**Background**

Kitchen and gift shops ask us for a hand-cranked coffee grinder for the table: a box with a drawer for the grounds, a hopper on top and a crank. Buyers leave it out between uses, so it must look like furniture. They grind one pot at a time and hold the mill with a hand or between the knees.

**Goals**

- Hopper: at least 140 ml of beans, about 50 g. It can be shut against dust and jumping beans, and stays shut.
- Drawer: at least 180 ml.
- Grinding gap: adjustable from 0.2 to 1 mm, in steps of 0.1 mm or finer. The setting must not drift.
- Hand force: at most 25 N while grinding, which takes up to 2.5 N m at the grinding parts.
- Life: ten years of daily use.
- The grinding parts can be reached for dry cleaning with household tools.

**Constraints**

- Volume: 400 a year.
- Works cost: at most 120 euros. Tooling must pay for itself within two years.
- Height: at most 320 mm. The handle sweeps within a 300 mm circle.
- Mass: at most 1.5 kg empty.
- Strength: a jammed bean gives 5 N m. A hand may put 40 N on the handle, sideways or straight down. Neither may do damage.
- Environment: heated kitchens, 35 to 65 % relative humidity.
- Parts that touch coffee must suit Regulation (EC) 1935/2004.
- Nothing outside the product has to fit it.

We are a small workshop with wood and metal machines, sheet work, assembly and finishing. Nearby firms offer cutting, forming, casting, moulding, plating, heat treatment and grinding, and stockists carry standard hardware.

The designer's answer:

**What the hand and the beans ask**

At 2.5 N m, a 25 N push needs a crank radius of at least 100 mm. The 300 mm sweep, less half a knob of 35 mm, allows about 132 mm. That range makes direct drive possible. A side crank with bevel gears would leave the hopper free, but it adds two gears and a second shaft to a cost limit of 120 euros. I put the crank on the grinding spindle, at 118.6 mm: 2.5 / 0.1186 = 21 N, before friction.

The strength cases are 5 N m of torque and 40 N on the knob. I also allow 200 N of downward push from the beans on the rotating burr.

**Stacking it under 320 mm**

From the table up come base, drawer, burrs, hopper and crank. A hopper as narrow as its 45 mm throat, with a 12 mm post inside, would need 95 mm of height for 140 ml. The bowl here takes 46.5 mm, and the extra 48 mm would bring the mill to 331 mm. So the bowl opens to 82 mm inside and holds about 165 ml to its ledge. The crank passes about 50 mm above the rim, which leaves room to pour.

**Cone burrs, for fine steps**

Flat discs would open by the full lift of the spindle. With five notches on a 1 mm thread that is 0.2 mm a step, twice the limit, and ten notches of the same width would run into each other at their roots. A cone with sides at 20 degrees to its axis opens by only 0.2 × sin 20° = 0.07 mm a notch.

The cone is 33.2 mm across and the ring's bore 34 mm at their lower edges. Deep flutes crack the beans, then 30 teeth on the cone and 28 in the ring shear them. Both burrs are 420 stainless steel, turned, milled, hardened and ground on their seats. Every flute runs out at an end, so a cutter can reach it.

The cone is pressed on the 8 mm spindle and cross-pinned. A jam puts 5000 / 8 = 625 N on each side of the pin, which is rated at 6.32 kN in double shear.

**One post carries the spindle**

A second bearing bridge over the bowl would put the crank's side load into thin sheet. Instead a bronze bridge stands on the top board, and its post rises 76 mm above the deck through the hopper. One reamed 8 mm bore holds both journals, ground to 7.97 mm, with a greased waist between them. Their middles are 51.5 mm apart. A 40 N push at the knob, about 123 mm above the lower one, gives 40 × 123 / 51.5 = 96 N on the upper journal, or 0.7 MPa over 17 × 8 mm.

The post leaves 16.5 mm all round for beans. Three ridged arms, 3.5 mm wide, carry it over the cone.

Cut from solid, the bridge would start as 2.2 kg of 64 mm bar. Investment casting saves that metal; only the seats, bore, threads and screw holes are machined. The ring's 42 mm body enters a register in the bridge, which lines up bore and burr, and its end seats there on the bronze. Four M4 screws pass freely through the board and draw the ring up. At 27 mm radius a jam puts 5000 / 27 / 4 = 46 N across each. Spring washers take up any settling.

No wood lies in that clamp. From 35 to 65 % humidity the board may swell by 0.2 mm, and between bridge and ring it would shift the gap by 0.2 × sin 20° = 0.07 mm, a whole step. So its underside is recessed to lie 0.5 mm clear of the ring's flange. Four 2 mm wood screws, the same as in the hopper's foot, hold the bridge down on the board. They grip from its surface down, so it stays held when dry. A 40 N push at the knob, 139 mm above the deck, tips the bridge over its edge. Even if only the two farther screws hold, 32 mm from that edge, each gets 40 × 139 / 32 / 2 = 87 N; in walnut it holds about 400 N.

**A nut that cannot creep**

The spindle hangs on a notched nut, which bears on a bronze collar at the post's end. Screwing the nut down lifts the cone. A sheet-steel tab sits on the spindle's square above the crank, and its leg drops into a notch, so nut and spindle turn as one. It locks the first 8 mm of travel from touching burrs; 1 mm of gap needs only 2.9 mm.

**Crank and spindle**

The crank is a flat S of C45, 13 × 3 mm, cut rather than forged, so it needs no die. Beside its square hole 7.95 mm of width is left. 40 N straight down gives at most 40 × 118.6 / (7.95 × 3² / 6) = 398 MPa there. Mild steel would yield; C45 hardened to 28 HRC does not. A seat nut, 11.5 mm across, widens the shoulder under the crank.

The same load bends the spindle's M8 × 1 thread root to 156 MPa. A jam twists its 5 mm square to 5000 / (0.208 × 5³) = 192 MPa of shear. 42CrMo4 bar, sold quenched and tempered, covers this with no further heat treatment.

**A hopper without press tools**

Foot, bowl, cover and gate are 0.6 mm brass, spun over simple mandrels. Drawing dies would have to be repaid by 800 mills. Cast walls 3 mm thick would be five times as heavy, and the bowl alone is about 85 g in sheet.

The bowl is soldered into the foot's neck. The cover is soldered to the collar, so the whole lid unscrews by hand once crank and nuts are off. A second dome under the cover turns as a gate, and a 12 N wave washer holds it by friction.

**A box that may swell**

Walnut gives the furniture look. The walls are 8 mm thick, with wide routed fingers at the corners, and the grain runs round the box so that they swell in height together. The top board overhangs by about 20 mm a side for the hand.

Its underside drops 2 mm into the box, which takes the burr torque. It is glued only to the front wall, with 1 mm of room at the back. Walnut grows at most about 0.27 % for each 1 % of moisture. Assembled at 50 % humidity and used at 65 %, it takes up about 3 %, so 97 mm grows 0.8 mm. The rear nails pass through holes that are widened at the board's underside, so they can bend there.

The drawer has 0.6 mm of play at each side and above. Its floor is plywood, which keeps its width.

**Bought parts**

Screws, nails, spring washers, wave washer, circlip and cross pin come from stock.

**Order of assembly**

1. Glue the walls; screw on the base.
2. Solder bowl to foot and cover to collar; add gate, wave washer and circlip.
3. Screw the bridge to the top board, and bolt the ring to the bridge from below. Screw down the hopper, then the lid.
4. Pin the cone to the spindle, pass it up from below, and run on the adjusting nut and seat nut.
5. Glue and nail the top board to the box.
6. Rivet pin and knob to the crank. Fit crank, tab and cap nut, and tighten the seat nut up against the crank.
7. Glue up the drawer and slide it in.

**Check against the brief**

- Hopper: met, 165 ml for the 140 ml asked. Drawer: met, 80.8 × 92 × 31.4 mm = 233 ml, where 180 ml is needed.
- Shutting: the closed gate covers the whole window. Whether it stays put in use is to be tested.
- Gap: range and steps met, from touching to beyond 1 mm, in steps of 0.07 mm. Drift: the tab locks the nut, and the board has 0.5 mm of room under it for 0.2 mm of swelling, so by calculation the wood doesn't move the gap; to be tested.
- Hand force: not yet shown. It is 21 N, or about 24 N with the drag of nut and journals, which is too close to 25 N for a guessed friction. The drag must be measured before release; if it takes the push above 25 N, the crank must grow toward the 132 mm that the sweep allows.
- Height: met, 283 mm of 320 mm at the finest setting. Sweep: met, about 272 mm of 300 mm.
- Mass: about 1.2 kg by estimate, within the limit of 1.5 kg; to be weighed.
- 5 N m and 40 N: the metal parts worked out above hold; the whole mill, with its wooden joints, is to be tested.
- Holding by hand or knees: to be tested.
- Humidity: the top has room by calculation; to be tested.
- Cleaning: met, with a screwdriver and pliers. With drawer, base, crank and nuts off, spindle and cone come out below.
- Life and food contact: to be tested, for wear of burrs and journals and for metal released by brass, bronze and solder.
- Cost: not costed. Spinning, the casting, the flat crank and stock hardware serve it. Whether the casting's wax mould and the mandrels pay for themselves over 800 mills is open too; both sums need quotes before release.

Weak spots I accept:

- A 5 N m jam takes 42 N at the knob. A longer crank would ease that but bend more, and 40 N straight down already sinks the knob by an estimated 5 mm.
- The drawer tips if it is let go more than half out, and may then drag.
- A bean or two may stay on the bowl's shallow floor.

design.py (build123d, millimetres) builds the pieces and their assembly, and ends with product, the parts list, where each made piece names the folder of its shop programs. Its other words: bodies: what moves as one, the first standing still; joins: how the copies of a body hold; joints: a tree, each at 0 in the pose drawn; after: joints that move first; holds_by: the pair that keeps a setting, or hand, or load; flexible: thin and springy; stops: copies that meet at the end of a range; followers: pushed along until they touch; order: each copy with the way it comes from, and how far; show: about six seconds of the product at work; comes_out: pulls right out; yearly: how many are made in a year; spec: the ratings, loads, sizes and flows of such a product.

FILE: design.py
"""Hand-cranked box coffee mill: walnut box and drawer, covered brass hopper, conical steel burrs."""
from math import cos, degrees, radians, sin, tan

from build123d import *

# A profile is a list of corners (radius, height); a third number rounds that corner.

# Box
BOX, WALL, WALL_H = 110, 8, 106
INSIDE = BOX - 2 * WALL
OPENING_H = 36
GLUE = 0.1  # room in a glued joint
BACK_FINGERS = [(0, 13), (36, 58), (81, WALL_H)]  # from and to, above the base
FRONT_FINGERS = [(51, 67), (91, WALL_H)]
APRON_H, APRON_DEPTH = 5, 0.8  # shallow rebate above the drawer
BEVEL = 30
BASE, BASE_T, BASE_BEVEL_W = 130, 8, 7
BASE_SCREW_D, BASE_SCREW_L, BASE_SCREW_Y = 2.5, 25, 30  # no glue: the base comes off to reach the burrs
BASE_HOLE, BASE_SINK, PILOT_D, PILOT_DEPTH = 2.8, 5.4, 1.8, 18
TOP_T, TOP_BEVEL_W, TOP_EDGE_R = 12, 12, 2
TOP_SCALLOP = [(75, 75, 17), (49, 78, 52), (27, 73, 48), (0, 77, 100)]  # half an edge, corner to middle
TOP_PLUG, TOP_PLUG_H = (INSIDE - 2 * GLUE, INSIDE - 2), 2  # the rebated underside drops into the box, with room to swell across the grain
MOUND_H, POCKET, POCKET_R = 4, 53, 9  # cone of wood that backs the hopper's foot, and its pocket for the bridge
TOP_NAIL_D, TOP_NAIL_L, TOP_NAIL_X, TOP_NAIL_PILOT = 1.6, 30, 41, 1.3  # one at each corner
NAIL_ROOM_D, NAIL_ROOM_H = 4.5, 4  # under the top, where the rear nails bend as it swells
WALL_MID = (BOX - WALL) / 2

# Drawer
DRAWER_PLAY, DRAWER_OUT = 0.6, 63
DRAWER_W, DRAWER_H, DRAWER_L = INSIDE - 2 * DRAWER_PLAY, OPENING_H - DRAWER_PLAY, 101
DRAWER_T, FLOOR_T = 6, 4
BACK_REBATE = 2
SIDE_H = DRAWER_H - FLOOR_T
DRAWER_BACK_L = DRAWER_W - 2 * (DRAWER_T - BACK_REBATE)
FRONT_W, FRONT_LIP, FRONT_REBATE = 104, 4, 3
FRONT_T = FRONT_LIP + FRONT_REBATE
PULL = [(5.5, 0), (5.5, 1.5), (4, 1.5), (4, 3), (6, 3), (6, 7.5), (4.2, 7.5), (4.2, 10.5), (3.7, 11)]
PULL_SQUARES = [(9.5, 3), (6.5, 7.5)]
PULL_THREAD, PULL_PITCH, PULL_TAP, PULL_DRILL, PULL_HOLE, PULL_SCREW_L = 3, 0.5, 6.5, 8, 3.4, 12  # M3

# Hopper; the profiles are the faces that lie on the mandrels
SHEET, SOLDER = 0.6, 0.1
NECK_R, RIM_R, SKIRT_PLAY = 23.2, 46.9, 0.5
SPIGOT_R, SKIRT_R = NECK_R - SHEET - SOLDER, RIM_R - SHEET - SKIRT_PLAY
FOOT_H, SPIGOT_END = 21.2, 8  # the bowl's flare stands on the neck, and its spigot hangs into the bridge
FOOT_R = 41.4
FOOT_BAND = [(r, (FOOT_R - r) * tan(radians(BEVEL)), f) for r, f in ((32.6, 1.8), (38.8, 1.6))]  # lies on the mound
FOOT = [(NECK_R, FOOT_H), (NECK_R, 11.2, 2.5), (27, 11, 1.2), (28, 9, 1.8), (31.8, 8, 1.4), *FOOT_BAND, (FOOT_R, 2.5, 1.2), (FOOT_R, 0)]
FOOT_SCREW_D, FOOT_SCREW_L, FOOT_HOLE, FOOT_PILOT, FOOT_SCREW_R, FOOT_SCREWS = 2, 12, 2.4, 1.4, 35.8, 4  # DIN 96
SEAT_H, RIM_H, BEAD_R = 46.5, 51, 1.7  # the ledge in the bowl's rim
BOWL = [(SPIGOT_R, 0), (SPIGOT_R, 14.5, 2.5), (41, 20, 19), (41, SEAT_H, 3), (RIM_R, SEAT_H, 0.6), (RIM_R, RIM_H, BEAD_R)]
BEAD = [(50.4, RIM_H, BEAD_R), (50.4, RIM_H - 3.6, BEAD_R), (48.5, RIM_H - 3.6)]
COVER_H, SKIRT_GAP = 18, 0.8  # cover and gate hang on the collar, their skirts clear of the ledge
PIVOT_D, PIVOT_HOLE = 15, 15.2
CROWN = [(11, 0, 3), (14.5, -2.3, 8), (SKIRT_R, -12.5, 1.6)]
COVER = [(PIVOT_HOLE / 2, 0), *CROWN, (SKIRT_R, SKIRT_GAP - COVER_H)]
GATE_PLAY, GATE_DROP = 0.6, 0.4  # a second dome under the cover: radial, and downward at the edge
GATE_R = SKIRT_R - SHEET - GATE_PLAY
GATE = [(PIVOT_HOLE / 2, 0), *[(r - GATE_PLAY, z, f) for r, z, f in CROWN[:-1]], (GATE_R, CROWN[-1][1] - GATE_DROP, 1.2), (GATE_R, SHEET + SKIRT_GAP - COVER_H)]
WINDOW_R, WINDOW_W, WINDOW_ARC = 31, 22, 88
GATE_WINDOW_ARC, GATE_TURN, GATE_AJAR = 70, 118, 28
STUD_D, STUD_H, STUD_EDGE_R, STUD_SHANK, STUD_HOLE, STUD_TAIL = 5, 7, 0.5, 3, 3.1, (4.5, 0.8)

# Burrs, heights from their lower edges
TAPER = tan(radians(20))
RING_R, RING_D, RING_H, RING_FINE_H, MOUTH_R = 17, 42, 20, 9, 20
FLANGE_D, FLANGE_FLATS, FLANGE_T = 64, 52, 4
THROAT_R = RING_R - RING_FINE_H * TAPER
RING_BORE = [(RING_R, 0), (THROAT_R, RING_FINE_H), (THROAT_R, RING_FINE_H + 1), (17.5, RING_H - 2), (MOUTH_R, RING_H)]
CONE_R, CONE_H, CONE_FINE_H, CONE_HUB_D, CONE_HUB_H = 16.6, 22, 8, 16, 8
CONE = [(CONE_HUB_D / 2, -CONE_HUB_H), (CONE_HUB_D / 2, 0, 0.8), (CONE_R, 0), (CONE_R - CONE_FINE_H * TAPER, CONE_FINE_H), (11.5, 9.5), (10.4, CONE_H)]
# Fine saw teeth: a steep face and a long back, fading toward the outlet, where they size the grounds
FINEST = (RING_R - CONE_R) / TAPER  # lift of the cone when the burrs touch
CONE_GULLET = [(-0.5, 0.1), (2.5, 0.75), (9, 1)]  # height and depth
RING_GULLET = [(-0.5, 0.2), (FINEST, 0.2), (FINEST + 2.5, 0.75), (11, 1)]  # shallow as far as the cone's lower edge rises
TOOTH_LAND = 0.35  # width of the crest
TOOTH_ROOT_R = 0.75
CONE_TEETH = 30, CONE_R, 1, CONE_GULLET, 0  # number, radius, open side (1: outward), depths, slant in degrees a millimetre
RING_TEETH = 28, RING_R, -1, RING_GULLET, 1.2
# Coarse flutes: number, diameter of the root's curve, and the two ends of its centre line
CONE_FEED = 5, 10, (6.2, -10.8, 27), (21.2, 6, 3)  # left-handed, so that it stirs the throat and drives the beans down
RING_CRACKERS = 14, 6, (16.5, 1.5, RING_H + 0.5), (11.2, -1.5, 7)
RING_ROOT_R, RING_HOLE = 0.6, 43.2  # fillet at the flange, bore in the top board
RING_ROOM_D, RING_ROOM_H = FLANGE_D + 2, 0.5  # recess under the top board, which swells clear of the flange
BURR_SCREW_D, BURR_SCREW_L, BURR_HOLE, BURR_SCREW_R, BURR_SCREWS = 4, 25, 4.5, 27, 4  # M4
LOCK_OD, LOCK_ID, LOCK_T = 7.6, 4.1, 0.9  # spring lock washer DIN 127 B
PIN_D, PIN_L = 3, 16  # spring pin ISO 8752

# Bridge: a bronze casting, whose post stands on three thin arms and is reamed through for both journals
BORE, PRESS, RUN = 8, 0.01, 0.03
POST_D, POST_FOOT = 12, 6
ARMS, ARM_W, ARM_RIDGE = 3, 3.5, 1.4  # ridged, so that no bean lies on them
BRIDGE_R, BRIDGE_H, BRIDGE_T = 25.5, 10, 4.5
FUNNEL_R, FUNNEL_H = SPIGOT_R + SHEET + 0.5, SPIGOT_END - 0.5
REGISTER_D, REGISTER_H = RING_D + 0.03, RING_H - FLANGE_T - TOP_PLUG_H - TOP_T  # the ring's end seats on the bridge, with no wood between
BRIDGE_SCREW_X, BRIDGE_SCREW_Y = 26.4, 5.6  # foot screws hold the bridge on the board, close to one line along the grain
BRIDGE_HOLE, BRIDGE_SPOT = 2.6, 4.6  # wide holes, so that the burr screws take a jam; flat seats for the heads
BRIDGE = [(REGISTER_D / 2, 0), (FLANGE_D / 2, 0), (FLANGE_D / 2, BRIDGE_T), (BRIDGE_R, BRIDGE_H), (FUNNEL_R, BRIDGE_H), (FUNNEL_R, FUNNEL_H), (MOUTH_R, REGISTER_H), (REGISTER_D / 2, REGISTER_H)]
ARCH = [(MOUTH_R, REGISTER_H), (14, 10), (0, 17)]  # the arms rise steeply, so that the throat is an open ring round the crown of the cone
ARM = [*ARCH, (0, 31), (SPIGOT_R - 1.3, 13.5), (SPIGOT_R - 0.5, FUNNEL_H - 0.5), (FUNNEL_R, FUNNEL_H - 0.5), (FUNNEL_R, REGISTER_H)]

# Collar: it screws down on the end of the post, and carries cover and gate; all below its flange
POST_THREAD, POST_PITCH, POST_THREAD_L, POST_TIP_D, POST_TIP_L = 11, 0.75, 11.5, 10, 2.5  # M11 x 0.75, and a plain tip
COLLAR_L, COLLAR_H, COLLAR_FLOOR, COLLAR_TAP, SPINDLE_HOLE, CHAMFER = 5.5, 5.5, 3, 1.5, 8.5, 0.5
COLLAR = [(PIVOT_D / 2 - CHAMFER, -COLLAR_L), (PIVOT_D / 2, CHAMFER - COLLAR_L), (PIVOT_D / 2, 0), (9, 0), (9, 0.8), (9.75, 0.8), (9.75, 2.8, 0.8), (6.8, 2.8), (6.8, COLLAR_H)]
WAVE_ID, WAVE_OD, WAVE_T, WAVE_H = 15.3, 18.6, 0.2, 1  # fitted height; free, it stands 1.9
CLIP_T, CLIP_B, CLIP_GAP, CLIP_LUG, CLIP_HOLE, GROOVE_D, GROOVE_W = 1, 2.2, 3.3, 3.6, 1.7, 14.3, 1.1  # circlip DIN 471 15 x 1
CLIP_DROP = 2 * SHEET + WAVE_H + CLIP_T

# Spindle, adjuster and crank
THREAD, PITCH, CREST = 8, 1, 7.95  # M8 x 1-6g, its crests ground to pass the bearing; it runs out on the journal, with no relief
TIP_THREAD, TIP_PITCH, TIP_L, TIP_RELIEF = 5, 0.8, 7.5, (3.9, 1.5)  # M5 tip; its relief: diameter, width
SQUARE, SQUARE_CORNERS, CRANK_HOLE, TAB_HOLE = 5, 6.7, 5.05, 5.3  # the square is solid: its corners lie inside the thread's root
WAIST_D, WAIST = 7.7, (52, 85)  # between the journals, filled with food-grade grease
SEAT_NUT_D, SEAT_NUT_H = 11.5, 3  # run up tight under the crank, it widens the square's shoulder
NUT_H, STAR_D, STAR_T, NOTCHES, NOTCH_W, NOTCH_ROOT, NOTCH_CORNER_R = 17.5, 25.5, 4, 5, 6.6, 7.5, 1.6
NUT = [(7, 0), (7.5, 0.5), (7.5, 4.5), (5.6, 8.5, 4), (5.6, NUT_H - STAR_T), (STAR_D / 2, NUT_H - STAR_T), (STAR_D / 2, NUT_H - 0.7, 1), (7, NUT_H)]
NUT_RECESS_D, NUT_RECESS_H = 8.5, 6
CRANK_RISE = 14.5  # from the adjusting nut to the crank
CRANK_W, CRANK_T, CRANK_END, CRANK_CORNER_R = 13, 3, 8, 1.5
CRANK_PATH = [(-CRANK_END, 0), (6, 0, 30), (41, -8, 28), (73, 51, 28), (112, 39)]  # centre line of the flat S, from behind the hub to the knob
CRANK_POSE = -5
TAB_T, TAB_W, TAB_BACK, TAB_REACH, TAB_BEND_R = 1.5, 16, 7, 9, 1.5
TAB_APRON_H, TAB_LEG_W, TAB_H = 8, 6, 30.5
TAB_LEG = [(TAB_W / 2, -TAB_APRON_H, 2), (TAB_LEG_W / 2, -TAB_APRON_H - 3, 3), (TAB_LEG_W / 2, -TAB_H, 2.5)]  # right half, from the tab's top
CAP_H, CAP_TAP, CAP_DRILL = 14.5, 9, 11  # depths of thread and core hole
CAP = [(6, 0), (6, 1.2), (6.3, 2.4, 1.2), (5.4, 4), (5.4, 4.6), (5, 5.2, 1), (5, 8, 3), (5.8, 10), (6.7, 10), (6.7, 12.6, 0.6), (3.3, CAP_H, 10), (0, CAP_H)]
KNOB_H = 39
KNOB_BORE, KNOB_SINK, KNOB_PLAY = 6.5, 13, 0.6
KNOB = [(9.7, 0), (11.4, 5.2, 1), (7.2, 10, 6), (7.8, 18, 8), (17.4, 26, 8), (17.4, 36.5, 7), (6, KNOB_H, 15), (KNOB_BORE / 2, KNOB_H)]
KNOB_PIN_D, KNOB_FLANGE, KNOB_TENON, TENON_HOLE, KNOB_TAIL = 6, 10.5, 5.5, 5.6, (8.2, 1.5)  # peened tail: diameter, height
KNOB_NECK = KNOB_H + KNOB_PLAY
KNOB_PIN = [(KNOB_FLANGE / 2, 0), (KNOB_FLANGE / 2, 0.6), (KNOB_PIN_D / 2, 2.8, 2), (KNOB_PIN_D / 2, KNOB_NECK)]  # its flared foot lies in the knob
KNOB_HEAD = [(4, KNOB_NECK), (4, KNOB_NECK + 0.4), (2.3, KNOB_NECK + 2.8, 3.5), (0, KNOB_NECK + 2.8)]  # peened over the knob

# Heights above the table
Z_TOP = BASE_T + WALL_H
Z_DECK = Z_TOP + TOP_T
Z_RING = Z_TOP - TOP_PLUG_H - FLANGE_T
Z_BOWL = Z_DECK + SPIGOT_END
Z_COVER = Z_BOWL + SEAT_H + COVER_H
Z_COLLAR = Z_COVER + SHEET
Z_NUT = Z_COLLAR + COLLAR_H
Z_CRANK = Z_NUT + NUT_H + CRANK_RISE
Z_CAP = Z_CRANK + CRANK_T + TAB_T
Z_SPINDLE = Z_RING - CONE_HUB_H
POST_H = Z_COLLAR + COLLAR_FLOOR - Z_DECK
CONE_L = CONE_HUB_H + CONE_H
JOURNAL_L, SHOULDER_H = Z_NUT + 3 - Z_SPINDLE, Z_CRANK - Z_SPINDLE
SQUARE_TOP = Z_CAP - 0.5 - Z_SPINDLE
SPINDLE_L = SQUARE_TOP + TIP_L
POST_END = [(POST_D / 2, POST_H - POST_THREAD_L), (POST_THREAD / 2, POST_H - POST_THREAD_L), (POST_THREAD / 2, POST_H - POST_TIP_L - CHAMFER), (POST_TIP_D / 2, POST_H - POST_TIP_L), (POST_TIP_D / 2, POST_H)]
SHANK = [(BORE + PRESS, 0, CONE_L), (BORE - RUN, CONE_L, WAIST[0]), (WAIST_D, *WAIST), (BORE - RUN, WAIST[1], JOURNAL_L), (CREST, JOURNAL_L, SHOULDER_H)]  # ground: diameter, from, to

UP = (Align.CENTER, Align.CENTER, Align.MIN)
DOWN = (Align.CENTER, Align.CENTER, Align.MAX)


def contour(corners, close=False):
    """Lines through the corners, rounded where a corner has a radius."""
    radii = [c[2] if len(c) > 2 else 0 for c in corners]
    with BuildLine() as path:
        FilletPolyline([c[:2] for c in corners], radius=radii if close else radii[1:-1], close=close)
    return path.wire()


def section(profile):
    """Half section of a turned piece, closed to its axis."""
    ends = [(0, z) for r, z, *_ in (profile[-1], profile[0]) if r]
    return Plane.XZ * Face(contour(profile + ends, close=True))


def sheet_section(profile, side):
    """Half section of a spun piece."""
    return Plane.XZ * Face(contour(profile).offset_2d(SHEET, side=side))


def flutes(count, d, start, end, ball=False):
    """Slanted round-bottomed flutes all round a burr: round in plan, or (ball) round across their run."""
    run = Vector(end) - Vector(start)
    with BuildPart() as flute:
        if ball:
            with BuildSketch(Plane(start, z_dir=run)):
                Circle(d / 2)
        else:
            with BuildSketch(Plane.XY.offset(start[2])):
                SlotArc(Edge.make_line(start[:2], end[:2]), d)
        extrude(amount=run.length, dir=run)
    return [Rot(0, 0, 360 * k / count) * flute.part for k in range(count)]


def gullet_line(count, radius, side, depths, slant):
    """Centres of the root and of the back's end of one fine gullet, at each height. The steep faces meet when the crank turns clockwise."""
    for z, depth in depths:
        r = radius - z * TAPER
        root = Vector(r + side * (TOOTH_ROOT_R - depth), -side * TOOTH_ROOT_R, z)
        back = Vector(r + side * TOOTH_ROOT_R, 0, z).rotate(Axis.Z, side * (degrees(TOOTH_LAND / r) - 360 / count))
        yield root.rotate(Axis.Z, z * slant), back.rotate(Axis.Z, z * slant)


def gullets(count, *sizes):
    with BuildPart() as gullet:
        for root, back in gullet_line(count, *sizes):
            with BuildSketch(Plane(root, x_dir=back - root)):
                with Locations(((back - root).length / 2, 0)):
                    SlotCenterToCenter((back - root).length, 2 * TOOTH_ROOT_R)
        loft(ruled=True)
    return [Rot(0, 0, 360 * k / count) * gullet.part for k in range(count)]


def on_sheet(profile, radius):
    """Place on the upper face of a spun piece, on +x, with z square to it."""
    line = contour(profile)
    at = line.intersect(Axis((radius, 0), (0, 1, 0)))[0]
    way = line.tangent_at(Vector(at))
    return Plane((at.X, 0, at.Y), x_dir=(way.X, 0, way.Y), z_dir=(-way.Y, 0, way.X)).offset(SHEET).location


def gaps(fingers, low, high):
    """What lies between the fingers of a wall's end."""
    marks = [low, *(z for finger in fingers for z in finger), high]
    return [(a, b) for a, b in zip(marks[::2], marks[1::2]) if b > a]


BACK_NOTCHES = gaps(BACK_FINGERS, 0, WALL_H)
FRONT_NOTCHES = gaps(FRONT_FINGERS, OPENING_H, WALL_H)
SIDE_NOTCHES = [[(a - GLUE, b + GLUE) for a, b in fingers] for fingers in (FRONT_FINGERS, BACK_FINGERS)]
BASE_SCREWS = GridLocations(2 * WALL_MID, 2 * BASE_SCREW_Y, 2, 2).local_locations
TOP_NAILS = GridLocations(2 * TOP_NAIL_X, 2 * WALL_MID, 2, 2).local_locations
WALL_PILOTS, WALL_PILOT_DEPTH = [(x, 0, WALL_H) for x in (-TOP_NAIL_X, TOP_NAIL_X)], TOP_NAIL_L - TOP_T - 2
REAR_NAILS = [place for place in TOP_NAILS if place.position.Y > 0]
BURR_PLACES = PolarLocations(BURR_SCREW_R, BURR_SCREWS).local_locations
FOOT_PLACES = [turn * on_sheet(FOOT, FOOT_SCREW_R) for turn in PolarLocations(0, FOOT_SCREWS, 45).local_locations]
BRIDGE_PLACES = [Pos(0, 0, BRIDGE_T) * place for place in GridLocations(2 * BRIDGE_SCREW_X, 2 * BRIDGE_SCREW_Y, 2, 2).local_locations]
STUD_PLACE = Rot(0, 0, 90 + GATE_TURN / 2) * on_sheet(GATE, WINDOW_R)
KNOB_AT = Vector(CRANK_PATH[-1])


def wall(low, notches):
    """A wall along x, from that height up, with the notches of its -x and +x ends."""
    with BuildPart() as board:
        with BuildSketch(Plane.XZ):
            with Locations((0, low)):
                Rectangle(BOX, WALL_H - low, align=UP[1:])
            for x, spans in zip((-WALL_MID, WALL_MID), notches):
                for a, b in spans:
                    with Locations((x, a)):
                        Rectangle(WALL, b - a, align=UP[1:], mode=Mode.SUBTRACT)
        extrude(amount=WALL / 2, both=True)
    return board.part


def make_side_wall():
    with BuildPart() as side:
        add(wall(0, SIDE_NOTCHES))
        with GridLocations(2 * BASE_SCREW_Y, 0, 2, 1):
            Cylinder(PILOT_D / 2, PILOT_DEPTH, align=UP, mode=Mode.SUBTRACT)
    return side.part


def make_back_wall():
    with BuildPart() as back:
        add(wall(0, [BACK_NOTCHES] * 2))
        with Locations(WALL_PILOTS):
            Hole(TOP_NAIL_PILOT / 2, WALL_PILOT_DEPTH)
    return back.part


def make_front_wall():
    with BuildPart() as front:
        add(wall(OPENING_H, [FRONT_NOTCHES] * 2))
        with Locations((0, -WALL / 2, OPENING_H)):
            Box(BOX, 2 * APRON_DEPTH, APRON_H, align=UP, mode=Mode.SUBTRACT)
        with Locations(WALL_PILOTS):
            Hole(TOP_NAIL_PILOT / 2, WALL_PILOT_DEPTH)
    return front.part


def make_base():
    drop = BASE_BEVEL_W * tan(radians(BEVEL))
    with BuildPart() as base:
        Box(BASE, BASE, BASE_T - drop, align=UP)
        extrude(base.faces().sort_by(Axis.Z)[-1], amount=drop, taper=90 - BEVEL)
        with Locations([place * Rot(180, 0, 0) for place in BASE_SCREWS]):
            CounterSinkHole(BASE_HOLE / 2, BASE_SINK / 2, counter_sink_angle=90)
    return base.part


def top_outline():
    edge = TOP_SCALLOP + [(-x, y, r) for x, y, r in TOP_SCALLOP[-2:0:-1]]
    return contour([(*tuple(Vector(x, y).rotate(Axis.Z, turn))[:2], r) for turn in range(0, 360, 90) for x, y, r in edge], close=True)

def make_top_board():
    outline = Face(top_outline())
    with BuildPart() as top:
        extrude(outline, amount=TOP_T, dir=(0, 0, 1))
        deck = top.faces().sort_by(Axis.Z)[-1]
        chamfer(deck.edges(), TOP_BEVEL_W, TOP_BEVEL_W * tan(radians(BEVEL)), reference=deck)
        fillet(top.edges().group_by(Axis.Z)[0], TOP_EDGE_R)
        Box(*TOP_PLUG, TOP_PLUG_H, align=DOWN)
        with Locations((0, 0, TOP_T)):
            Cone(FOOT_R, FOOT_R - MOUND_H / tan(radians(BEVEL)), MOUND_H, align=UP)
        with BuildSketch(Plane.XY.offset(TOP_T)):
            RectangleRounded(POCKET, POCKET, POCKET_R, 45)
        extrude(amount=MOUND_H, mode=Mode.SUBTRACT)
        Hole(RING_HOLE / 2)
        with Locations((0, 0, -TOP_PLUG_H)):
            Cylinder(RING_ROOM_D / 2, RING_ROOM_H, align=UP, mode=Mode.SUBTRACT)
        with Locations(BURR_PLACES):
            Hole(BURR_HOLE / 2)
        with Locations(TOP_NAILS):
            Hole(TOP_NAIL_PILOT / 2)
        with Locations(REAR_NAILS):
            Cylinder(NAIL_ROOM_D / 2, NAIL_ROOM_H, align=UP, mode=Mode.SUBTRACT)
        with Locations([Pos(0, 0, TOP_T) * place for place in FOOT_PLACES + BRIDGE_PLACES]):
            Hole(FOOT_PILOT / 2, FOOT_SCREW_L + 1)
    return top.part


def make_drawer_front():
    """Its lips lie on y = 0, against the box."""
    with BuildPart() as front:
        Box(FRONT_W, FRONT_LIP, DRAWER_H, align=(Align.CENTER, Align.MAX, Align.MIN))
        with Locations((0, 0, FLOOR_T)):
            Box(DRAWER_W - 2 * DRAWER_T, FRONT_REBATE, SIDE_H, align=(Align.CENTER, Align.MIN, Align.MIN))
        with Locations(Plane.XZ * Pos(0, DRAWER_H / 2)):
            Hole(PULL_HOLE / 2)
    return front.part

def make_drawer_side():
    with BuildPart() as side:
        Box(DRAWER_T, DRAWER_L, SIDE_H, align=(Align.CENTER, Align.MIN, Align.CENTER))
        with Locations((DRAWER_T / 2, DRAWER_L - DRAWER_T / 2)):
            Box(2 * BACK_REBATE, DRAWER_T, SIDE_H, mode=Mode.SUBTRACT)
    return side.part


def make_drawer_back():
    with BuildPart() as back:
        Box(DRAWER_BACK_L, DRAWER_T, SIDE_H)
    return back.part


def make_drawer_floor():
    with BuildPart() as floor:
        Box(DRAWER_W, DRAWER_L, FLOOR_T)
    return floor.part


def make_drawer_pull():
    with BuildPart() as pull:
        revolve(section(PULL), Axis.Z)
        for across, z in PULL_SQUARES:
            with BuildSketch(Plane.XY.offset(z)):
                Circle(across)
                Rectangle(across, across, mode=Mode.SUBTRACT)
            extrude(amount=PULL[-1][1], mode=Mode.SUBTRACT)
        Cylinder(PULL_THREAD / 2, PULL_TAP, align=UP, mode=Mode.SUBTRACT)
        Cylinder((PULL_THREAD - PULL_PITCH) / 2, PULL_DRILL, align=UP, mode=Mode.SUBTRACT)
    return pull.part


def make_hopper_foot():
    with BuildPart() as foot:
        revolve(sheet_section(FOOT, Side.LEFT), Axis.Z)
        with Locations(FOOT_PLACES):
            Cylinder(FOOT_HOLE / 2, 4 * SHEET, mode=Mode.SUBTRACT)
    return foot.part


def make_hopper_bowl(rim=BEAD):
    profile = sheet_section(BOWL + rim, Side.RIGHT)
    with BuildPart() as bowl:
        revolve(profile, Axis.Z)
    return bowl.part


def window(arc):
    return SlotArc(CenterArc((0, 0), WINDOW_R, 90 - WINDOW_ARC / 2, arc), WINDOW_W).face()


def make_cover():
    opening = window(WINDOW_ARC)
    with BuildPart() as cover:
        revolve(sheet_section(COVER, Side.LEFT), Axis.Z)
        extrude(opening, amount=COVER_H, both=True, mode=Mode.SUBTRACT)
    return cover.part


def make_gate():
    """As it stands when open, its window under the cover's."""
    opening = window(GATE_WINDOW_ARC)
    with BuildPart() as gate:
        revolve(sheet_section(GATE, Side.LEFT), Axis.Z)
        extrude(opening, amount=COVER_H, both=True, mode=Mode.SUBTRACT)
        with Locations(STUD_PLACE):
            Cylinder(STUD_HOLE / 2, 4 * SHEET, mode=Mode.SUBTRACT)
    return gate.part


def make_gate_stud():
    with BuildPart() as stud:
        Cylinder(STUD_D / 2, STUD_H, align=UP)
        fillet(stud.edges().sort_by(Axis.Z)[-1], STUD_EDGE_R)
        Cylinder(STUD_SHANK / 2, SHEET, align=DOWN)
        with Locations((0, 0, -SHEET)):
            Cylinder(STUD_TAIL[0] / 2, STUD_TAIL[1], align=DOWN)
    return stud.part


def make_ring_burr():
    with BuildPart() as ring:
        revolve(section([(FLANGE_D / 2, 0), (FLANGE_D / 2, FLANGE_T), (RING_D / 2, FLANGE_T, RING_ROOT_R), (RING_D / 2, RING_H)]), Axis.Z)
        Box(FLANGE_FLATS, FLANGE_FLATS, RING_H, rotation=(0, 0, 45), align=UP, mode=Mode.INTERSECT)
        revolve(section(RING_BORE), Axis.Z, mode=Mode.SUBTRACT)
        add(gullets(*RING_TEETH), mode=Mode.SUBTRACT)
        add(flutes(*RING_CRACKERS), mode=Mode.SUBTRACT)
        with Locations(BURR_PLACES):
            Hole(BURR_HOLE / 2)
    return ring.part


def make_cone_burr():
    with BuildPart() as cone:
        revolve(section(CONE), Axis.Z)
        add(gullets(*CONE_TEETH), mode=Mode.SUBTRACT)
        add(flutes(*CONE_FEED, ball=True), mode=Mode.SUBTRACT)
        Hole(BORE / 2)
        with Locations(Plane.YZ * Pos(0, -CONE_HUB_H / 2)):
            Cylinder(PIN_D / 2, 2 * CONE_HUB_D, mode=Mode.SUBTRACT)
    return cone.part


def bridge_casting(rim, top):
    """Rim, arms and solid post."""
    with BuildPart() as arm:
        extrude(Plane.XZ * Face(contour(ARM, close=True)), amount=ARM_W / 2, both=True)
        chamfer(arm.edges().sort_by(SortBy.LENGTH)[-2:], ARM_RIDGE)
    with BuildPart() as casting:
        revolve(Plane.XZ * Face(contour(rim, close=True)), Axis.Z)
        Box(FLANGE_FLATS, FLANGE_FLATS, 4 * BRIDGE_H, rotation=(0, 0, 45), mode=Mode.INTERSECT)
        with PolarLocations(0, ARMS, 90):
            add(arm.part)
        with Locations((0, 0, POST_FOOT)):
            Cylinder(POST_D / 2, top - POST_FOOT, align=UP)
    return casting.part


def make_bridge():
    casting = bridge_casting(BRIDGE, POST_END[0][1])
    with BuildPart() as bridge:
        add(casting)
        revolve(section(POST_END[1:]), Axis.Z)
        Hole(BORE / 2)
        with Locations(BURR_PLACES):
            Hole(BURR_SCREW_D / 2)
        with Locations(BRIDGE_PLACES):
            Hole(BRIDGE_HOLE / 2)
            Cylinder(BRIDGE_SPOT / 2, BRIDGE_H, align=UP, mode=Mode.SUBTRACT)
    return bridge.part


def make_collar():
    with BuildPart() as collar:
        revolve(section(COLLAR), Axis.Z)
        with BuildSketch(Plane.XY.offset(-CLIP_DROP)):
            Circle(PIVOT_D)
            Circle(GROOVE_D / 2, mode=Mode.SUBTRACT)
        extrude(amount=GROOVE_W, mode=Mode.SUBTRACT)
        for d, top in ((SPINDLE_HOLE, COLLAR_H), (POST_THREAD - POST_PITCH, COLLAR_FLOOR), (POST_THREAD, COLLAR_TAP)):
            with Locations((0, 0, -COLLAR_L)):
                Cylinder(d / 2, COLLAR_L + top, align=UP, mode=Mode.SUBTRACT)
    return collar.part


def make_spindle():
    relief_d, relief_w = TIP_RELIEF
    steps = [*SHANK, (SQUARE_CORNERS, SHOULDER_H, SQUARE_TOP), (relief_d, SQUARE_TOP, SQUARE_TOP + relief_w), (TIP_THREAD, SQUARE_TOP + relief_w, SPINDLE_L)]
    with BuildPart() as spindle:
        revolve(section([(d / 2, z) for d, *ends in steps for z in ends]), Axis.Z)
        ends = spindle.edges().filter_by(GeomType.CIRCLE).sort_by(Axis.Z)
        chamfer([ends[0], ends[-1]], CHAMFER)
        with BuildSketch(Plane.XY.offset(SHOULDER_H)):
            Circle(THREAD)
            Rectangle(SQUARE, SQUARE, mode=Mode.SUBTRACT)
        extrude(amount=SQUARE_TOP - SHOULDER_H, mode=Mode.SUBTRACT)
        with Locations(Plane.YZ * Pos(0, CONE_HUB_H / 2)):
            Cylinder(PIN_D / 2, 2 * BORE, mode=Mode.SUBTRACT)
    return spindle.part


def make_seat_nut():
    return make_tube(SEAT_NUT_D, THREAD, SEAT_NUT_H)


def make_adjusting_nut():
    with BuildPart() as nut:
        revolve(section(NUT), Axis.Z)
        with BuildSketch(Plane.XY.offset(NUT_H)):
            with PolarLocations(NOTCH_ROOT, NOTCHES, -90):
                RectangleRounded(STAR_D, NOTCH_W, NOTCH_CORNER_R, align=(Align.MIN, Align.CENTER))
        extrude(amount=-STAR_T, mode=Mode.SUBTRACT)
        Hole(THREAD / 2)
        Cylinder(NUT_RECESS_D / 2, NUT_RECESS_H, align=UP, mode=Mode.SUBTRACT)
    return nut.part


def make_crank():
    way = (KNOB_AT - Vector(CRANK_PATH[-2][:2])).normalized()
    middle = contour([*CRANK_PATH[:-1], tuple(KNOB_AT + way * CRANK_END)[:2]])
    with BuildPart() as crank:
        with BuildSketch() as blank:
            trace(middle, CRANK_W)
            ends = blank.edges().filter_by(GeomType.LINE).filter_by(lambda e: abs(e.length - CRANK_W) < 0.01)
            fillet(ends.vertices(), CRANK_CORNER_R)
            Rectangle(CRANK_HOLE, CRANK_HOLE, mode=Mode.SUBTRACT)
            with Locations(KNOB_AT):
                Circle(TENON_HOLE / 2, mode=Mode.SUBTRACT)
        extrude(amount=CRANK_T)
    return crank.part


def make_locking_tab():
    half = [(TAB_W / 2, 0, 0), *TAB_LEG]
    front = Plane.XZ * Face(contour(half + [(-x, z, r) for x, z, r in half[::-1]], close=True))
    angle = contour([(TAB_BACK, -TAB_T), (-TAB_REACH, -TAB_T, TAB_BEND_R), (-TAB_REACH, -TAB_H)])
    with BuildPart() as tab:
        extrude(Plane.YZ * Face(angle.offset_2d(TAB_T, side=Side.RIGHT)), amount=TAB_W / 2, both=True)
        extrude(front, amount=TAB_W, both=True, mode=Mode.INTERSECT)
        Box(TAB_HOLE, TAB_HOLE, 4 * TAB_T, mode=Mode.SUBTRACT)
    return tab.part


def make_cap_nut():
    with BuildPart() as cap:
        revolve(section(CAP), Axis.Z)
        Cylinder(TIP_THREAD / 2, CAP_TAP, align=UP, mode=Mode.SUBTRACT)
        Cylinder((TIP_THREAD - TIP_PITCH) / 2, CAP_DRILL, align=UP, mode=Mode.SUBTRACT)
    return cap.part


def make_knob():
    with BuildPart() as knob:
        revolve(section(KNOB), Axis.Z)
        with Locations(Rot(180, 0, 0)):
            CounterSinkHole(KNOB_BORE / 2, KNOB_SINK / 2, counter_sink_angle=90)
    return knob.part


def make_knob_pin():
    with BuildPart() as pin:
        revolve(section(KNOB_PIN + KNOB_HEAD), Axis.Z)
        Cylinder(KNOB_TENON / 2, CRANK_T, align=DOWN)
        with Locations((0, 0, -CRANK_T)):
            Cylinder(KNOB_TAIL[0] / 2, KNOB_TAIL[1], align=DOWN)
    return pin.part


# Bought parts
def make_screw(d, length, head_d, head_h):
    """Pan head screw ISO 7045."""
    with BuildPart() as screw:
        Cylinder(head_d / 2, head_h, align=UP)
        fillet(screw.edges().sort_by(Axis.Z)[-1], head_h / 2)
        Cylinder(d / 2, length, align=DOWN)
    return screw.part


def make_wood_screw(d, length):
    with BuildPart() as screw:
        revolve(section([(0, -length), (d / 2, 1.2 * d - length), (d / 2, -d / 2), (d, 0)]), Axis.Z)
    return screw.part


def make_lost_nail(d, length):
    with BuildPart() as nail:
        revolve(section([(0, -length), (d / 2, 1.6 * d - length), (d / 2, -1.1 * d), (0.75 * d, -d / 2), (0.75 * d, 0)]), Axis.Z)
    return nail.part


def make_round_screw(d, length):
    """Slotted round-head wood screw DIN 96."""
    with BuildPart() as screw:
        revolve(section([(0, -length), (d / 2, 1.2 * d - length), (d / 2, 0), (d, 0), (0.65 * d, 0.7 * d, 0.9 * d), (0, 0.7 * d)]), Axis.Z)
        with Locations((0, 0, 0.3 * d)):
            Box(d / 4, 2 * d, d, align=UP, mode=Mode.SUBTRACT)
    return screw.part


def make_tube(outside, bore, length):
    with BuildPart() as tube:
        Cylinder(outside / 2, length, align=UP)
        Hole(bore / 2)
    return tube.part


def make_wave_washer():
    wave = (WAVE_H - WAVE_T) / 2
    turns = [radians(a) for a in range(0, 360, 10)]
    rims = [Edge.make_spline([(d / 2 * cos(a), d / 2 * sin(a), wave + wave * cos(3 * a)) for a in turns], periodic=True) for d in (WAVE_ID, WAVE_OD)]
    with BuildPart() as washer:
        extrude(Face.make_surface_from_curves(*rims), amount=WAVE_T, dir=(0, 0, 1))
    return washer.part


def make_circlip():
    inner = GROOVE_D / 2
    with BuildPart() as clip:
        with BuildSketch():
            with Locations((0, 0.2 * CLIP_B)):
                Circle(inner + 0.8 * CLIP_B)
            with PolarLocations(inner + CLIP_LUG / 2, 2, -112, 44, endpoint=True):
                RectangleRounded(CLIP_LUG, CLIP_LUG, CLIP_HOLE / 2)
                Circle(CLIP_HOLE / 2, mode=Mode.SUBTRACT)
            Circle(inner, mode=Mode.SUBTRACT)
            Rectangle(CLIP_GAP, PIVOT_D, align=(Align.CENTER, Align.MAX), mode=Mode.SUBTRACT)
        extrude(amount=CLIP_T)
    return clip.part


GATE_PLACE = Pos(0, 0, Z_COVER - SHEET) * Rot(0, 0, GATE_AJAR - GATE_TURN)
DRAWER = Pos(0, -BOX / 2 - DRAWER_OUT, BASE_T)
ROTOR = Rot(0, 0, CRANK_POSE)
KNOB_PLACE = ROTOR * Pos(KNOB_AT.X, KNOB_AT.Y, Z_CRANK + CRANK_T)

if __name__ == "__main__":
    side_wall, drawer_side = make_side_wall(), make_drawer_side()
    base_screw, burr_screw = make_wood_screw(BASE_SCREW_D, BASE_SCREW_L), make_screw(BURR_SCREW_D, BURR_SCREW_L, 8, 3.1)
    top_nail, foot_screw = make_lost_nail(TOP_NAIL_D, TOP_NAIL_L), make_round_screw(FOOT_SCREW_D, FOOT_SCREW_L)
    lock_washer = make_tube(LOCK_OD, LOCK_ID, LOCK_T)
    side_x, side_z, flip = (DRAWER_W - DRAWER_T) / 2, FLOOR_T + SIDE_H / 2, Rot(180, 0, 0)

    assembly = Compound(children=[
        Pos(0, 0, 0) * make_base(),  # Base-1
        *[Pos(x, 0, BASE_T) * Rot(0, 0, 90) * side_wall for x in (-WALL_MID, WALL_MID)],  # Side wall
        Pos(0, WALL_MID, BASE_T) * make_back_wall(),  # Back wall-1
        Pos(0, -WALL_MID, BASE_T) * make_front_wall(),  # Front wall-1
        *[place * flip * base_screw for place in BASE_SCREWS],  # Base screw
        Pos(0, 0, Z_TOP) * make_top_board(),  # Top board-1
        *[Pos(0, 0, Z_DECK) * place * top_nail for place in TOP_NAILS],  # Top nail
        DRAWER * make_drawer_front(),  # Drawer front-1
        DRAWER * Pos(-side_x, 0, side_z) * drawer_side,  # Drawer side-1
        DRAWER * Pos(side_x, 0, side_z) * Rot(0, 180, 0) * drawer_side,  # Drawer side-2
        DRAWER * Pos(0, DRAWER_L - DRAWER_T / 2, side_z) * make_drawer_back(),  # Drawer back-1
        DRAWER * Pos(0, DRAWER_L / 2, FLOOR_T / 2) * make_drawer_floor(),  # Drawer floor-1
        DRAWER * Pos(0, -FRONT_LIP, DRAWER_H / 2) * Rot(90, 0, 0) * make_drawer_pull(),  # Drawer pull-1
        DRAWER * Pos(0, FRONT_REBATE, DRAWER_H / 2) * Rot(-90, 0, 0) * make_screw(PULL_THREAD, PULL_SCREW_L, 5.6, 2.4),  # Pull screw-1
        Pos(0, 0, Z_RING) * make_ring_burr(),  # Ring burr-1
        Pos(0, 0, Z_DECK) * make_bridge(),  # Bridge-1
        *[Pos(0, 0, Z_RING - LOCK_T) * place * lock_washer for place in BURR_PLACES],  # Lock washer
        *[Pos(0, 0, Z_RING - LOCK_T) * place * flip * burr_screw for place in BURR_PLACES],  # Burr screw
        Pos(0, 0, Z_DECK) * make_hopper_foot(),  # Hopper foot-1
        *[Pos(0, 0, Z_DECK) * place * foot_screw for place in FOOT_PLACES + BRIDGE_PLACES],  # Foot screw
        Pos(0, 0, Z_BOWL) * make_hopper_bowl(),  # Hopper bowl-1
        Pos(0, 0, Z_COVER) * make_cover(),  # Cover-1
        GATE_PLACE * make_gate(),  # Gate-1
        GATE_PLACE * STUD_PLACE * make_gate_stud(),  # Gate stud-1
        Pos(0, 0, Z_COLLAR - CLIP_DROP + CLIP_T) * make_wave_washer(),  # Wave washer-1
        Pos(0, 0, Z_COLLAR - CLIP_DROP) * make_circlip(),  # Circlip-1
        Pos(0, 0, Z_COLLAR) * make_collar(),  # Collar-1
        ROTOR * Pos(0, 0, Z_SPINDLE) * make_spindle(),  # Spindle-1
        ROTOR * Pos(0, 0, Z_RING) * make_cone_burr(),  # Cone burr-1
        ROTOR * Pos(-PIN_L / 2, 0, Z_RING - CONE_HUB_H / 2) * Rot(0, 90, 0) * make_tube(PIN_D, 0.6 * PIN_D, PIN_L),  # Cone pin-1
        ROTOR * Pos(0, 0, Z_NUT) * make_adjusting_nut(),  # Adjusting nut-1
        ROTOR * Pos(0, 0, Z_CRANK - SEAT_NUT_H) * make_seat_nut(),  # Seat nut-1
        ROTOR * Pos(0, 0, Z_CRANK) * make_crank(),  # Crank-1
        ROTOR * Pos(0, 0, Z_CAP) * make_locking_tab(),  # Locking tab-1
        ROTOR * Pos(0, 0, Z_CAP) * make_cap_nut(),  # Cap nut-1
        KNOB_PLACE * make_knob(),  # Knob-1
        KNOB_PLACE * make_knob_pin(),  # Knob pin-1
    ])


def made(material, finish, *names, **more):
    return {name: {"folder": name.lower().replace(" ", "_"), "material": material, "finish": finish, **more} for name in names}


def thread(male, d, pitch, low, high):
    return {"male": male, "d": d, "pitch": pitch, "from": [0, 0, low], "to": [0, 0, high]}


def copies(name, count):
    return [f"{name}-{k + 1}" for k in range(count)]


def put(*names, way=(0, 0, 1), travel=160):
    return {"put": list(names), "from": list(way), "travel": travel}


BELOW = (0, 0, -1)
GATE_ENDS = [-GATE_AJAR, GATE_TURN - GATE_AJAR]
TAB_LIFT = 32
CAP_OFF = 360 * (Z_SPINDLE + SPINDLE_L - Z_CAP) / TIP_PITCH  # degrees until the cap is off its thread
COARSEST = SEAT_NUT_H - CRANK_RISE

product = {
    "name": "Box coffee mill",
    "yearly": 400,
    "pieces": {
        **made("walnut", "rosewood", "Base", "Side wall", "Back wall", "Front wall", "Top board", "Drawer front", "Drawer side", "Drawer back"),
        **made("plywood", "rosewood", "Drawer floor"),  # walnut-faced
        **made("cherry", "mahogany", "Knob"),
        **made("brass C260", "brass", "Hopper foot", "Hopper bowl", "Cover", "Gate"),
        **made("brass C260", "brass", "Gate stud", set=True),
        **made("stainless steel 420", "stainless steel", "Ring burr", "Cone burr"),
        **made("phosphor bronze", "bronze", "Bridge", threads=[thread(True, POST_THREAD, POST_PITCH, POST_H - POST_THREAD_L, POST_H - POST_TIP_L)]),  # lead-free
        **made("mild steel S235", "blackened steel", "Locking tab", "Drawer pull"),
        **made("mild steel S235", "blackened steel", "Adjusting nut", threads=[thread(False, THREAD, PITCH, NUT_RECESS_H, NUT_H)]),
        **made("mild steel S235", "blackened steel", "Cap nut", threads=[thread(False, TIP_THREAD, TIP_PITCH, 0, CAP_TAP)]),
        **made("steel C45", "blackened steel", "Seat nut", threads=[thread(False, THREAD, PITCH, 0, SEAT_NUT_H)]),
        **made("structural steel S355", "blackened steel", "Knob pin", set=True),
        **made("steel C45", "blackened steel", "Crank"),  # hardened and tempered
        **made("alloy steel 42CrMo4", "blackened steel", "Spindle",  # bar quenched and tempered as sold, 30 HRC
               threads=[thread(True, THREAD, PITCH, JOURNAL_L, SHOULDER_H), thread(True, TIP_THREAD, TIP_PITCH, SQUARE_TOP, SPINDLE_L)]),
        **made("phosphor bronze", "blackened steel", "Collar", threads=[thread(False, POST_THREAD, POST_PITCH, -COLLAR_L, COLLAR_TAP)]),
        "Base screw": {"bought": "WOOD 2.5x25"},
        "Burr screw": {"bought": "ISO7045 M4x25", "material": "stainless steel A2", "finish": "stainless steel"},
        "Lock washer": {"bought": "spring lock washer M4, DIN 127 B, 4.1 x 7.6 x 0.9", "material": "stainless spring steel 301", "finish": "stainless steel", "grams": 0.19},  # drawn without its split
        "Pull screw": {"bought": "ISO7045 M3x12"},
        "Top nail": {"bought": "nail 1.6 x 30, lost head 2.4, steel", "material": "mild steel wire", "finish": "blackened steel", "grams": 0.47},
        "Foot screw": {"bought": "slotted round-head wood screw DIN 96 2 x 12", "material": "brass", "finish": "brass", "grams": 0.3,
                       "threads": [thread(True, FOOT_SCREW_D, -0.9, -FOOT_SCREW_L, 0)]},
        "Wave washer": {"bought": "wave spring washer 18.6 x 15.3 x 0.2, stainless, 12 N", "material": "stainless spring steel 301", "finish": "stainless steel", "grams": 0.14, "flexible": True},
        "Circlip": {"bought": "shaft circlip DIN 471 15 x 1, groove 14.3 x 1.1, stainless", "material": "stainless spring steel 301", "finish": "stainless steel", "grams": 0.72, "flexible": True},
        "Cone pin": {"bought": "slotted spring pin ISO 8752 3 x 16, heavy duty, 6.32 kN, stainless", "material": "stainless steel 420", "finish": "stainless steel", "grams": 0.53, "flexible": True},  # drawn without its slot
    },
    "bodies": {
        "frame": ["Base-1"],
        "nut": ["Adjusting nut-1"],
        "spindle": ["Spindle-1", "Cone burr-1", "Cone pin-1", "Seat nut-1", "Crank-1", "Knob pin-1"],
        "tab": ["Locking tab-1"],
        "cap": ["Cap nut-1"],
        "knob": ["Knob-1"],
        "gate": ["Gate-1", "Gate stud-1"],
        "drawer": ["Drawer front-1", "Drawer side-1", "Drawer side-2", "Drawer back-1", "Drawer floor-1", "Drawer pull-1", "Pull screw-1"],
    },
    "joins": [
        *[[side, other, "glue"] for side in copies("Side wall", 2) for other in ("Back wall-1", "Front wall-1")],
        ["Top board-1", "Front wall-1", "glue"],  # along the grain only, so that the top swells freely toward the back
        *[[side, other, "glue"] for side in copies("Drawer side", 2) for other in ("Drawer front-1", "Drawer back-1", "Drawer floor-1")],
        ["Drawer floor-1", "Drawer front-1", "glue"],
        ["Drawer floor-1", "Drawer back-1", "glue"],
        *[[nail, "Top board-1", "press"] for nail in copies("Top nail", 4)],  # driven through undersize pilots into the front and back walls
        ["Hopper bowl-1", "Hopper foot-1", "solder"],  # lead-free
        ["Cover-1", "Collar-1", "solder"],  # lead-free; turning the cover by hand takes the whole lid off the post
        ["Gate stud-1", "Gate-1", "stake"],
        ["Knob pin-1", "Crank-1", "stake"],
        ["Cone burr-1", "Spindle-1", "press"],
        ["Cone pin-1", "Spindle-1", "press"],
        ["Cone pin-1", "Cone burr-1", "press"],
    ],
    "joints": [
        {"name": "spindle", "type": "turn-slide", "on": "frame", "moves": "spindle", "at": [0, 0, Z_NUT], "axis": [0, 0, 1], "range": [COARSEST, FINEST]},
        {"name": "cap", "type": "screw", "on": "spindle", "moves": "cap", "at": [0, 0, Z_CAP], "axis": [0, 0, 1], "pitch": TIP_PITCH, "range": [0, CAP_OFF], "comes_out": True},
        {"name": "tab", "type": "slide", "on": "spindle", "moves": "tab", "at": [0, 0, Z_CAP], "axis": [0, 0, 1], "range": [0, TAB_LIFT], "comes_out": True,
         "after": {"cap": CAP_OFF}, "holds_by": "hand"},  # when it is down, the cap nut clamps it
        {"name": "grind", "type": "screw", "on": "spindle", "moves": "nut", "at": [0, 0, Z_NUT], "axis": [0, 0, -1], "pitch": PITCH, "range": [360 * COARSEST / PITCH, 360 * FINEST / PITCH],
         "after": {"cap": CAP_OFF, "tab": TAB_LIFT}, "holds_by": ["Locking tab-1", "Adjusting nut-1"]},
        {"name": "knob", "type": "hinge", "on": "spindle", "moves": "knob", "at": KNOB_PLACE.position, "axis": [0, 0, 1]},
        {"name": "gate", "type": "hinge", "on": "frame", "moves": "gate", "at": [0, 0, Z_COVER], "axis": [0, 0, 1], "range": GATE_ENDS, "holds_by": ["Wave washer-1", "Gate-1"]},
        {"name": "drawer", "type": "slide", "on": "frame", "moves": "drawer", "at": DRAWER.position, "axis": [0, -1, 0], "range": [-DRAWER_OUT, DRAWER_L - DRAWER_OUT], "comes_out": True},
    ],
    "followers": [{"joint": "spindle.slide", "between": ["Adjusting nut-1", "Collar-1"], "toward": -1}],  # the spindle hangs on its nut
    "stops": [
        {"joint": "tab", "at": 0, "between": ["Locking tab-1", "Crank-1"]},
        {"joint": "grind", "at": 360 * COARSEST / PITCH, "between": ["Adjusting nut-1", "Seat nut-1"]},
        {"joint": "spindle.slide", "at": FINEST, "between": ["Cone burr-1", "Ring burr-1"]},
        *[{"joint": "gate", "at": end, "between": ["Gate stud-1", "Cover-1"]} for end in GATE_ENDS],
        {"joint": "drawer", "at": -DRAWER_OUT, "between": ["Drawer front-1", "Side wall-1"]},
    ],
    "order": [
        put("Side wall-1"),
        put("Back wall-1", "Front wall-1", way=(1, 0, 0)),
        put("Side wall-2", way=(1, 0, 0)),
        put("Base-1", way=BELOW),
        put(*copies("Base screw", 4), way=BELOW),
        {"group": "hopper", "steps": [put("Hopper foot-1"), put("Hopper bowl-1")]},
        {"group": "lid", "steps": [
            put("Collar-1"),
            put("Cover-1", way=BELOW),
            {"group": "gate", "steps": [put("Gate-1"), put("Gate stud-1", way=(GATE_PLACE * STUD_PLACE).z_axis.direction)]},
            put("@gate", way=BELOW),
            put("Wave washer-1", way=BELOW),
            put("Circlip-1", way=BELOW)]},
        {"group": "mill", "steps": [
            put("Top board-1"),
            put("Bridge-1"),
            put(*copies("Foot screw", FOOT_SCREWS + len(BRIDGE_PLACES))[FOOT_SCREWS:]),
            put("Ring burr-1", way=BELOW),
            put(*copies("Lock washer", BURR_SCREWS), way=BELOW),
            put(*copies("Burr screw", BURR_SCREWS), way=BELOW),
            put("@hopper"),
            *[put(screw, way=place.z_axis.direction) for screw, place in zip(copies("Foot screw", FOOT_SCREWS), FOOT_PLACES)],
            put("@lid"),
            {"group": "rotor", "steps": [put("Spindle-1"), put("Cone burr-1", way=BELOW), put("Cone pin-1", way=ROTOR.x_axis.direction)]},
            put("@rotor", way=BELOW),
            put("Adjusting nut-1"),
            put("Seat nut-1")]},
        put("@mill"),
        put(*copies("Top nail", 4)),
        {"group": "crank", "steps": [put("Crank-1"), put("Knob pin-1"), put("Knob-1")]},
        put("@crank"),
        put("Locking tab-1"),
        put("Cap nut-1"),
        {"group": "drawer", "steps": [
            put("Drawer floor-1"),
            put(*copies("Drawer side", 2)),
            put("Drawer back-1"),
            put("Drawer front-1", way=(0, -1, 0)),
            put("Drawer pull-1", way=(0, -1, 0)),
            put("Pull screw-1", way=(0, 1, 0), travel=20)]},
        put("@drawer", way=(0, -1, 0)),
    ],
    "show": [
        {"move": {"drawer": -DRAWER_OUT, "gate": GATE_ENDS[1]}, "seconds": 1},
        {"move": {"gate": GATE_ENDS[0]}, "seconds": 0.7},
        {"move": {"spindle.turn": -1080, "knob": 1080}, "seconds": 3.5, "steady": True},
        {"move": {"drawer": 0}, "seconds": 1},
    ],
    "spec": {
        "size": [None, None, 280],
        "grams": 1200,
        "loads": [
            {"joint": "spindle.turn", "newton_metres": 5},
            *[{"on": "Knob-1", "newtons": 40, "way": way} for way in ([0, -1, 0], [0, 0, -1])],
            {"on": "Cone burr-1", "newtons": 200, "way": [0, 0, -1]},
        ],
    },
}
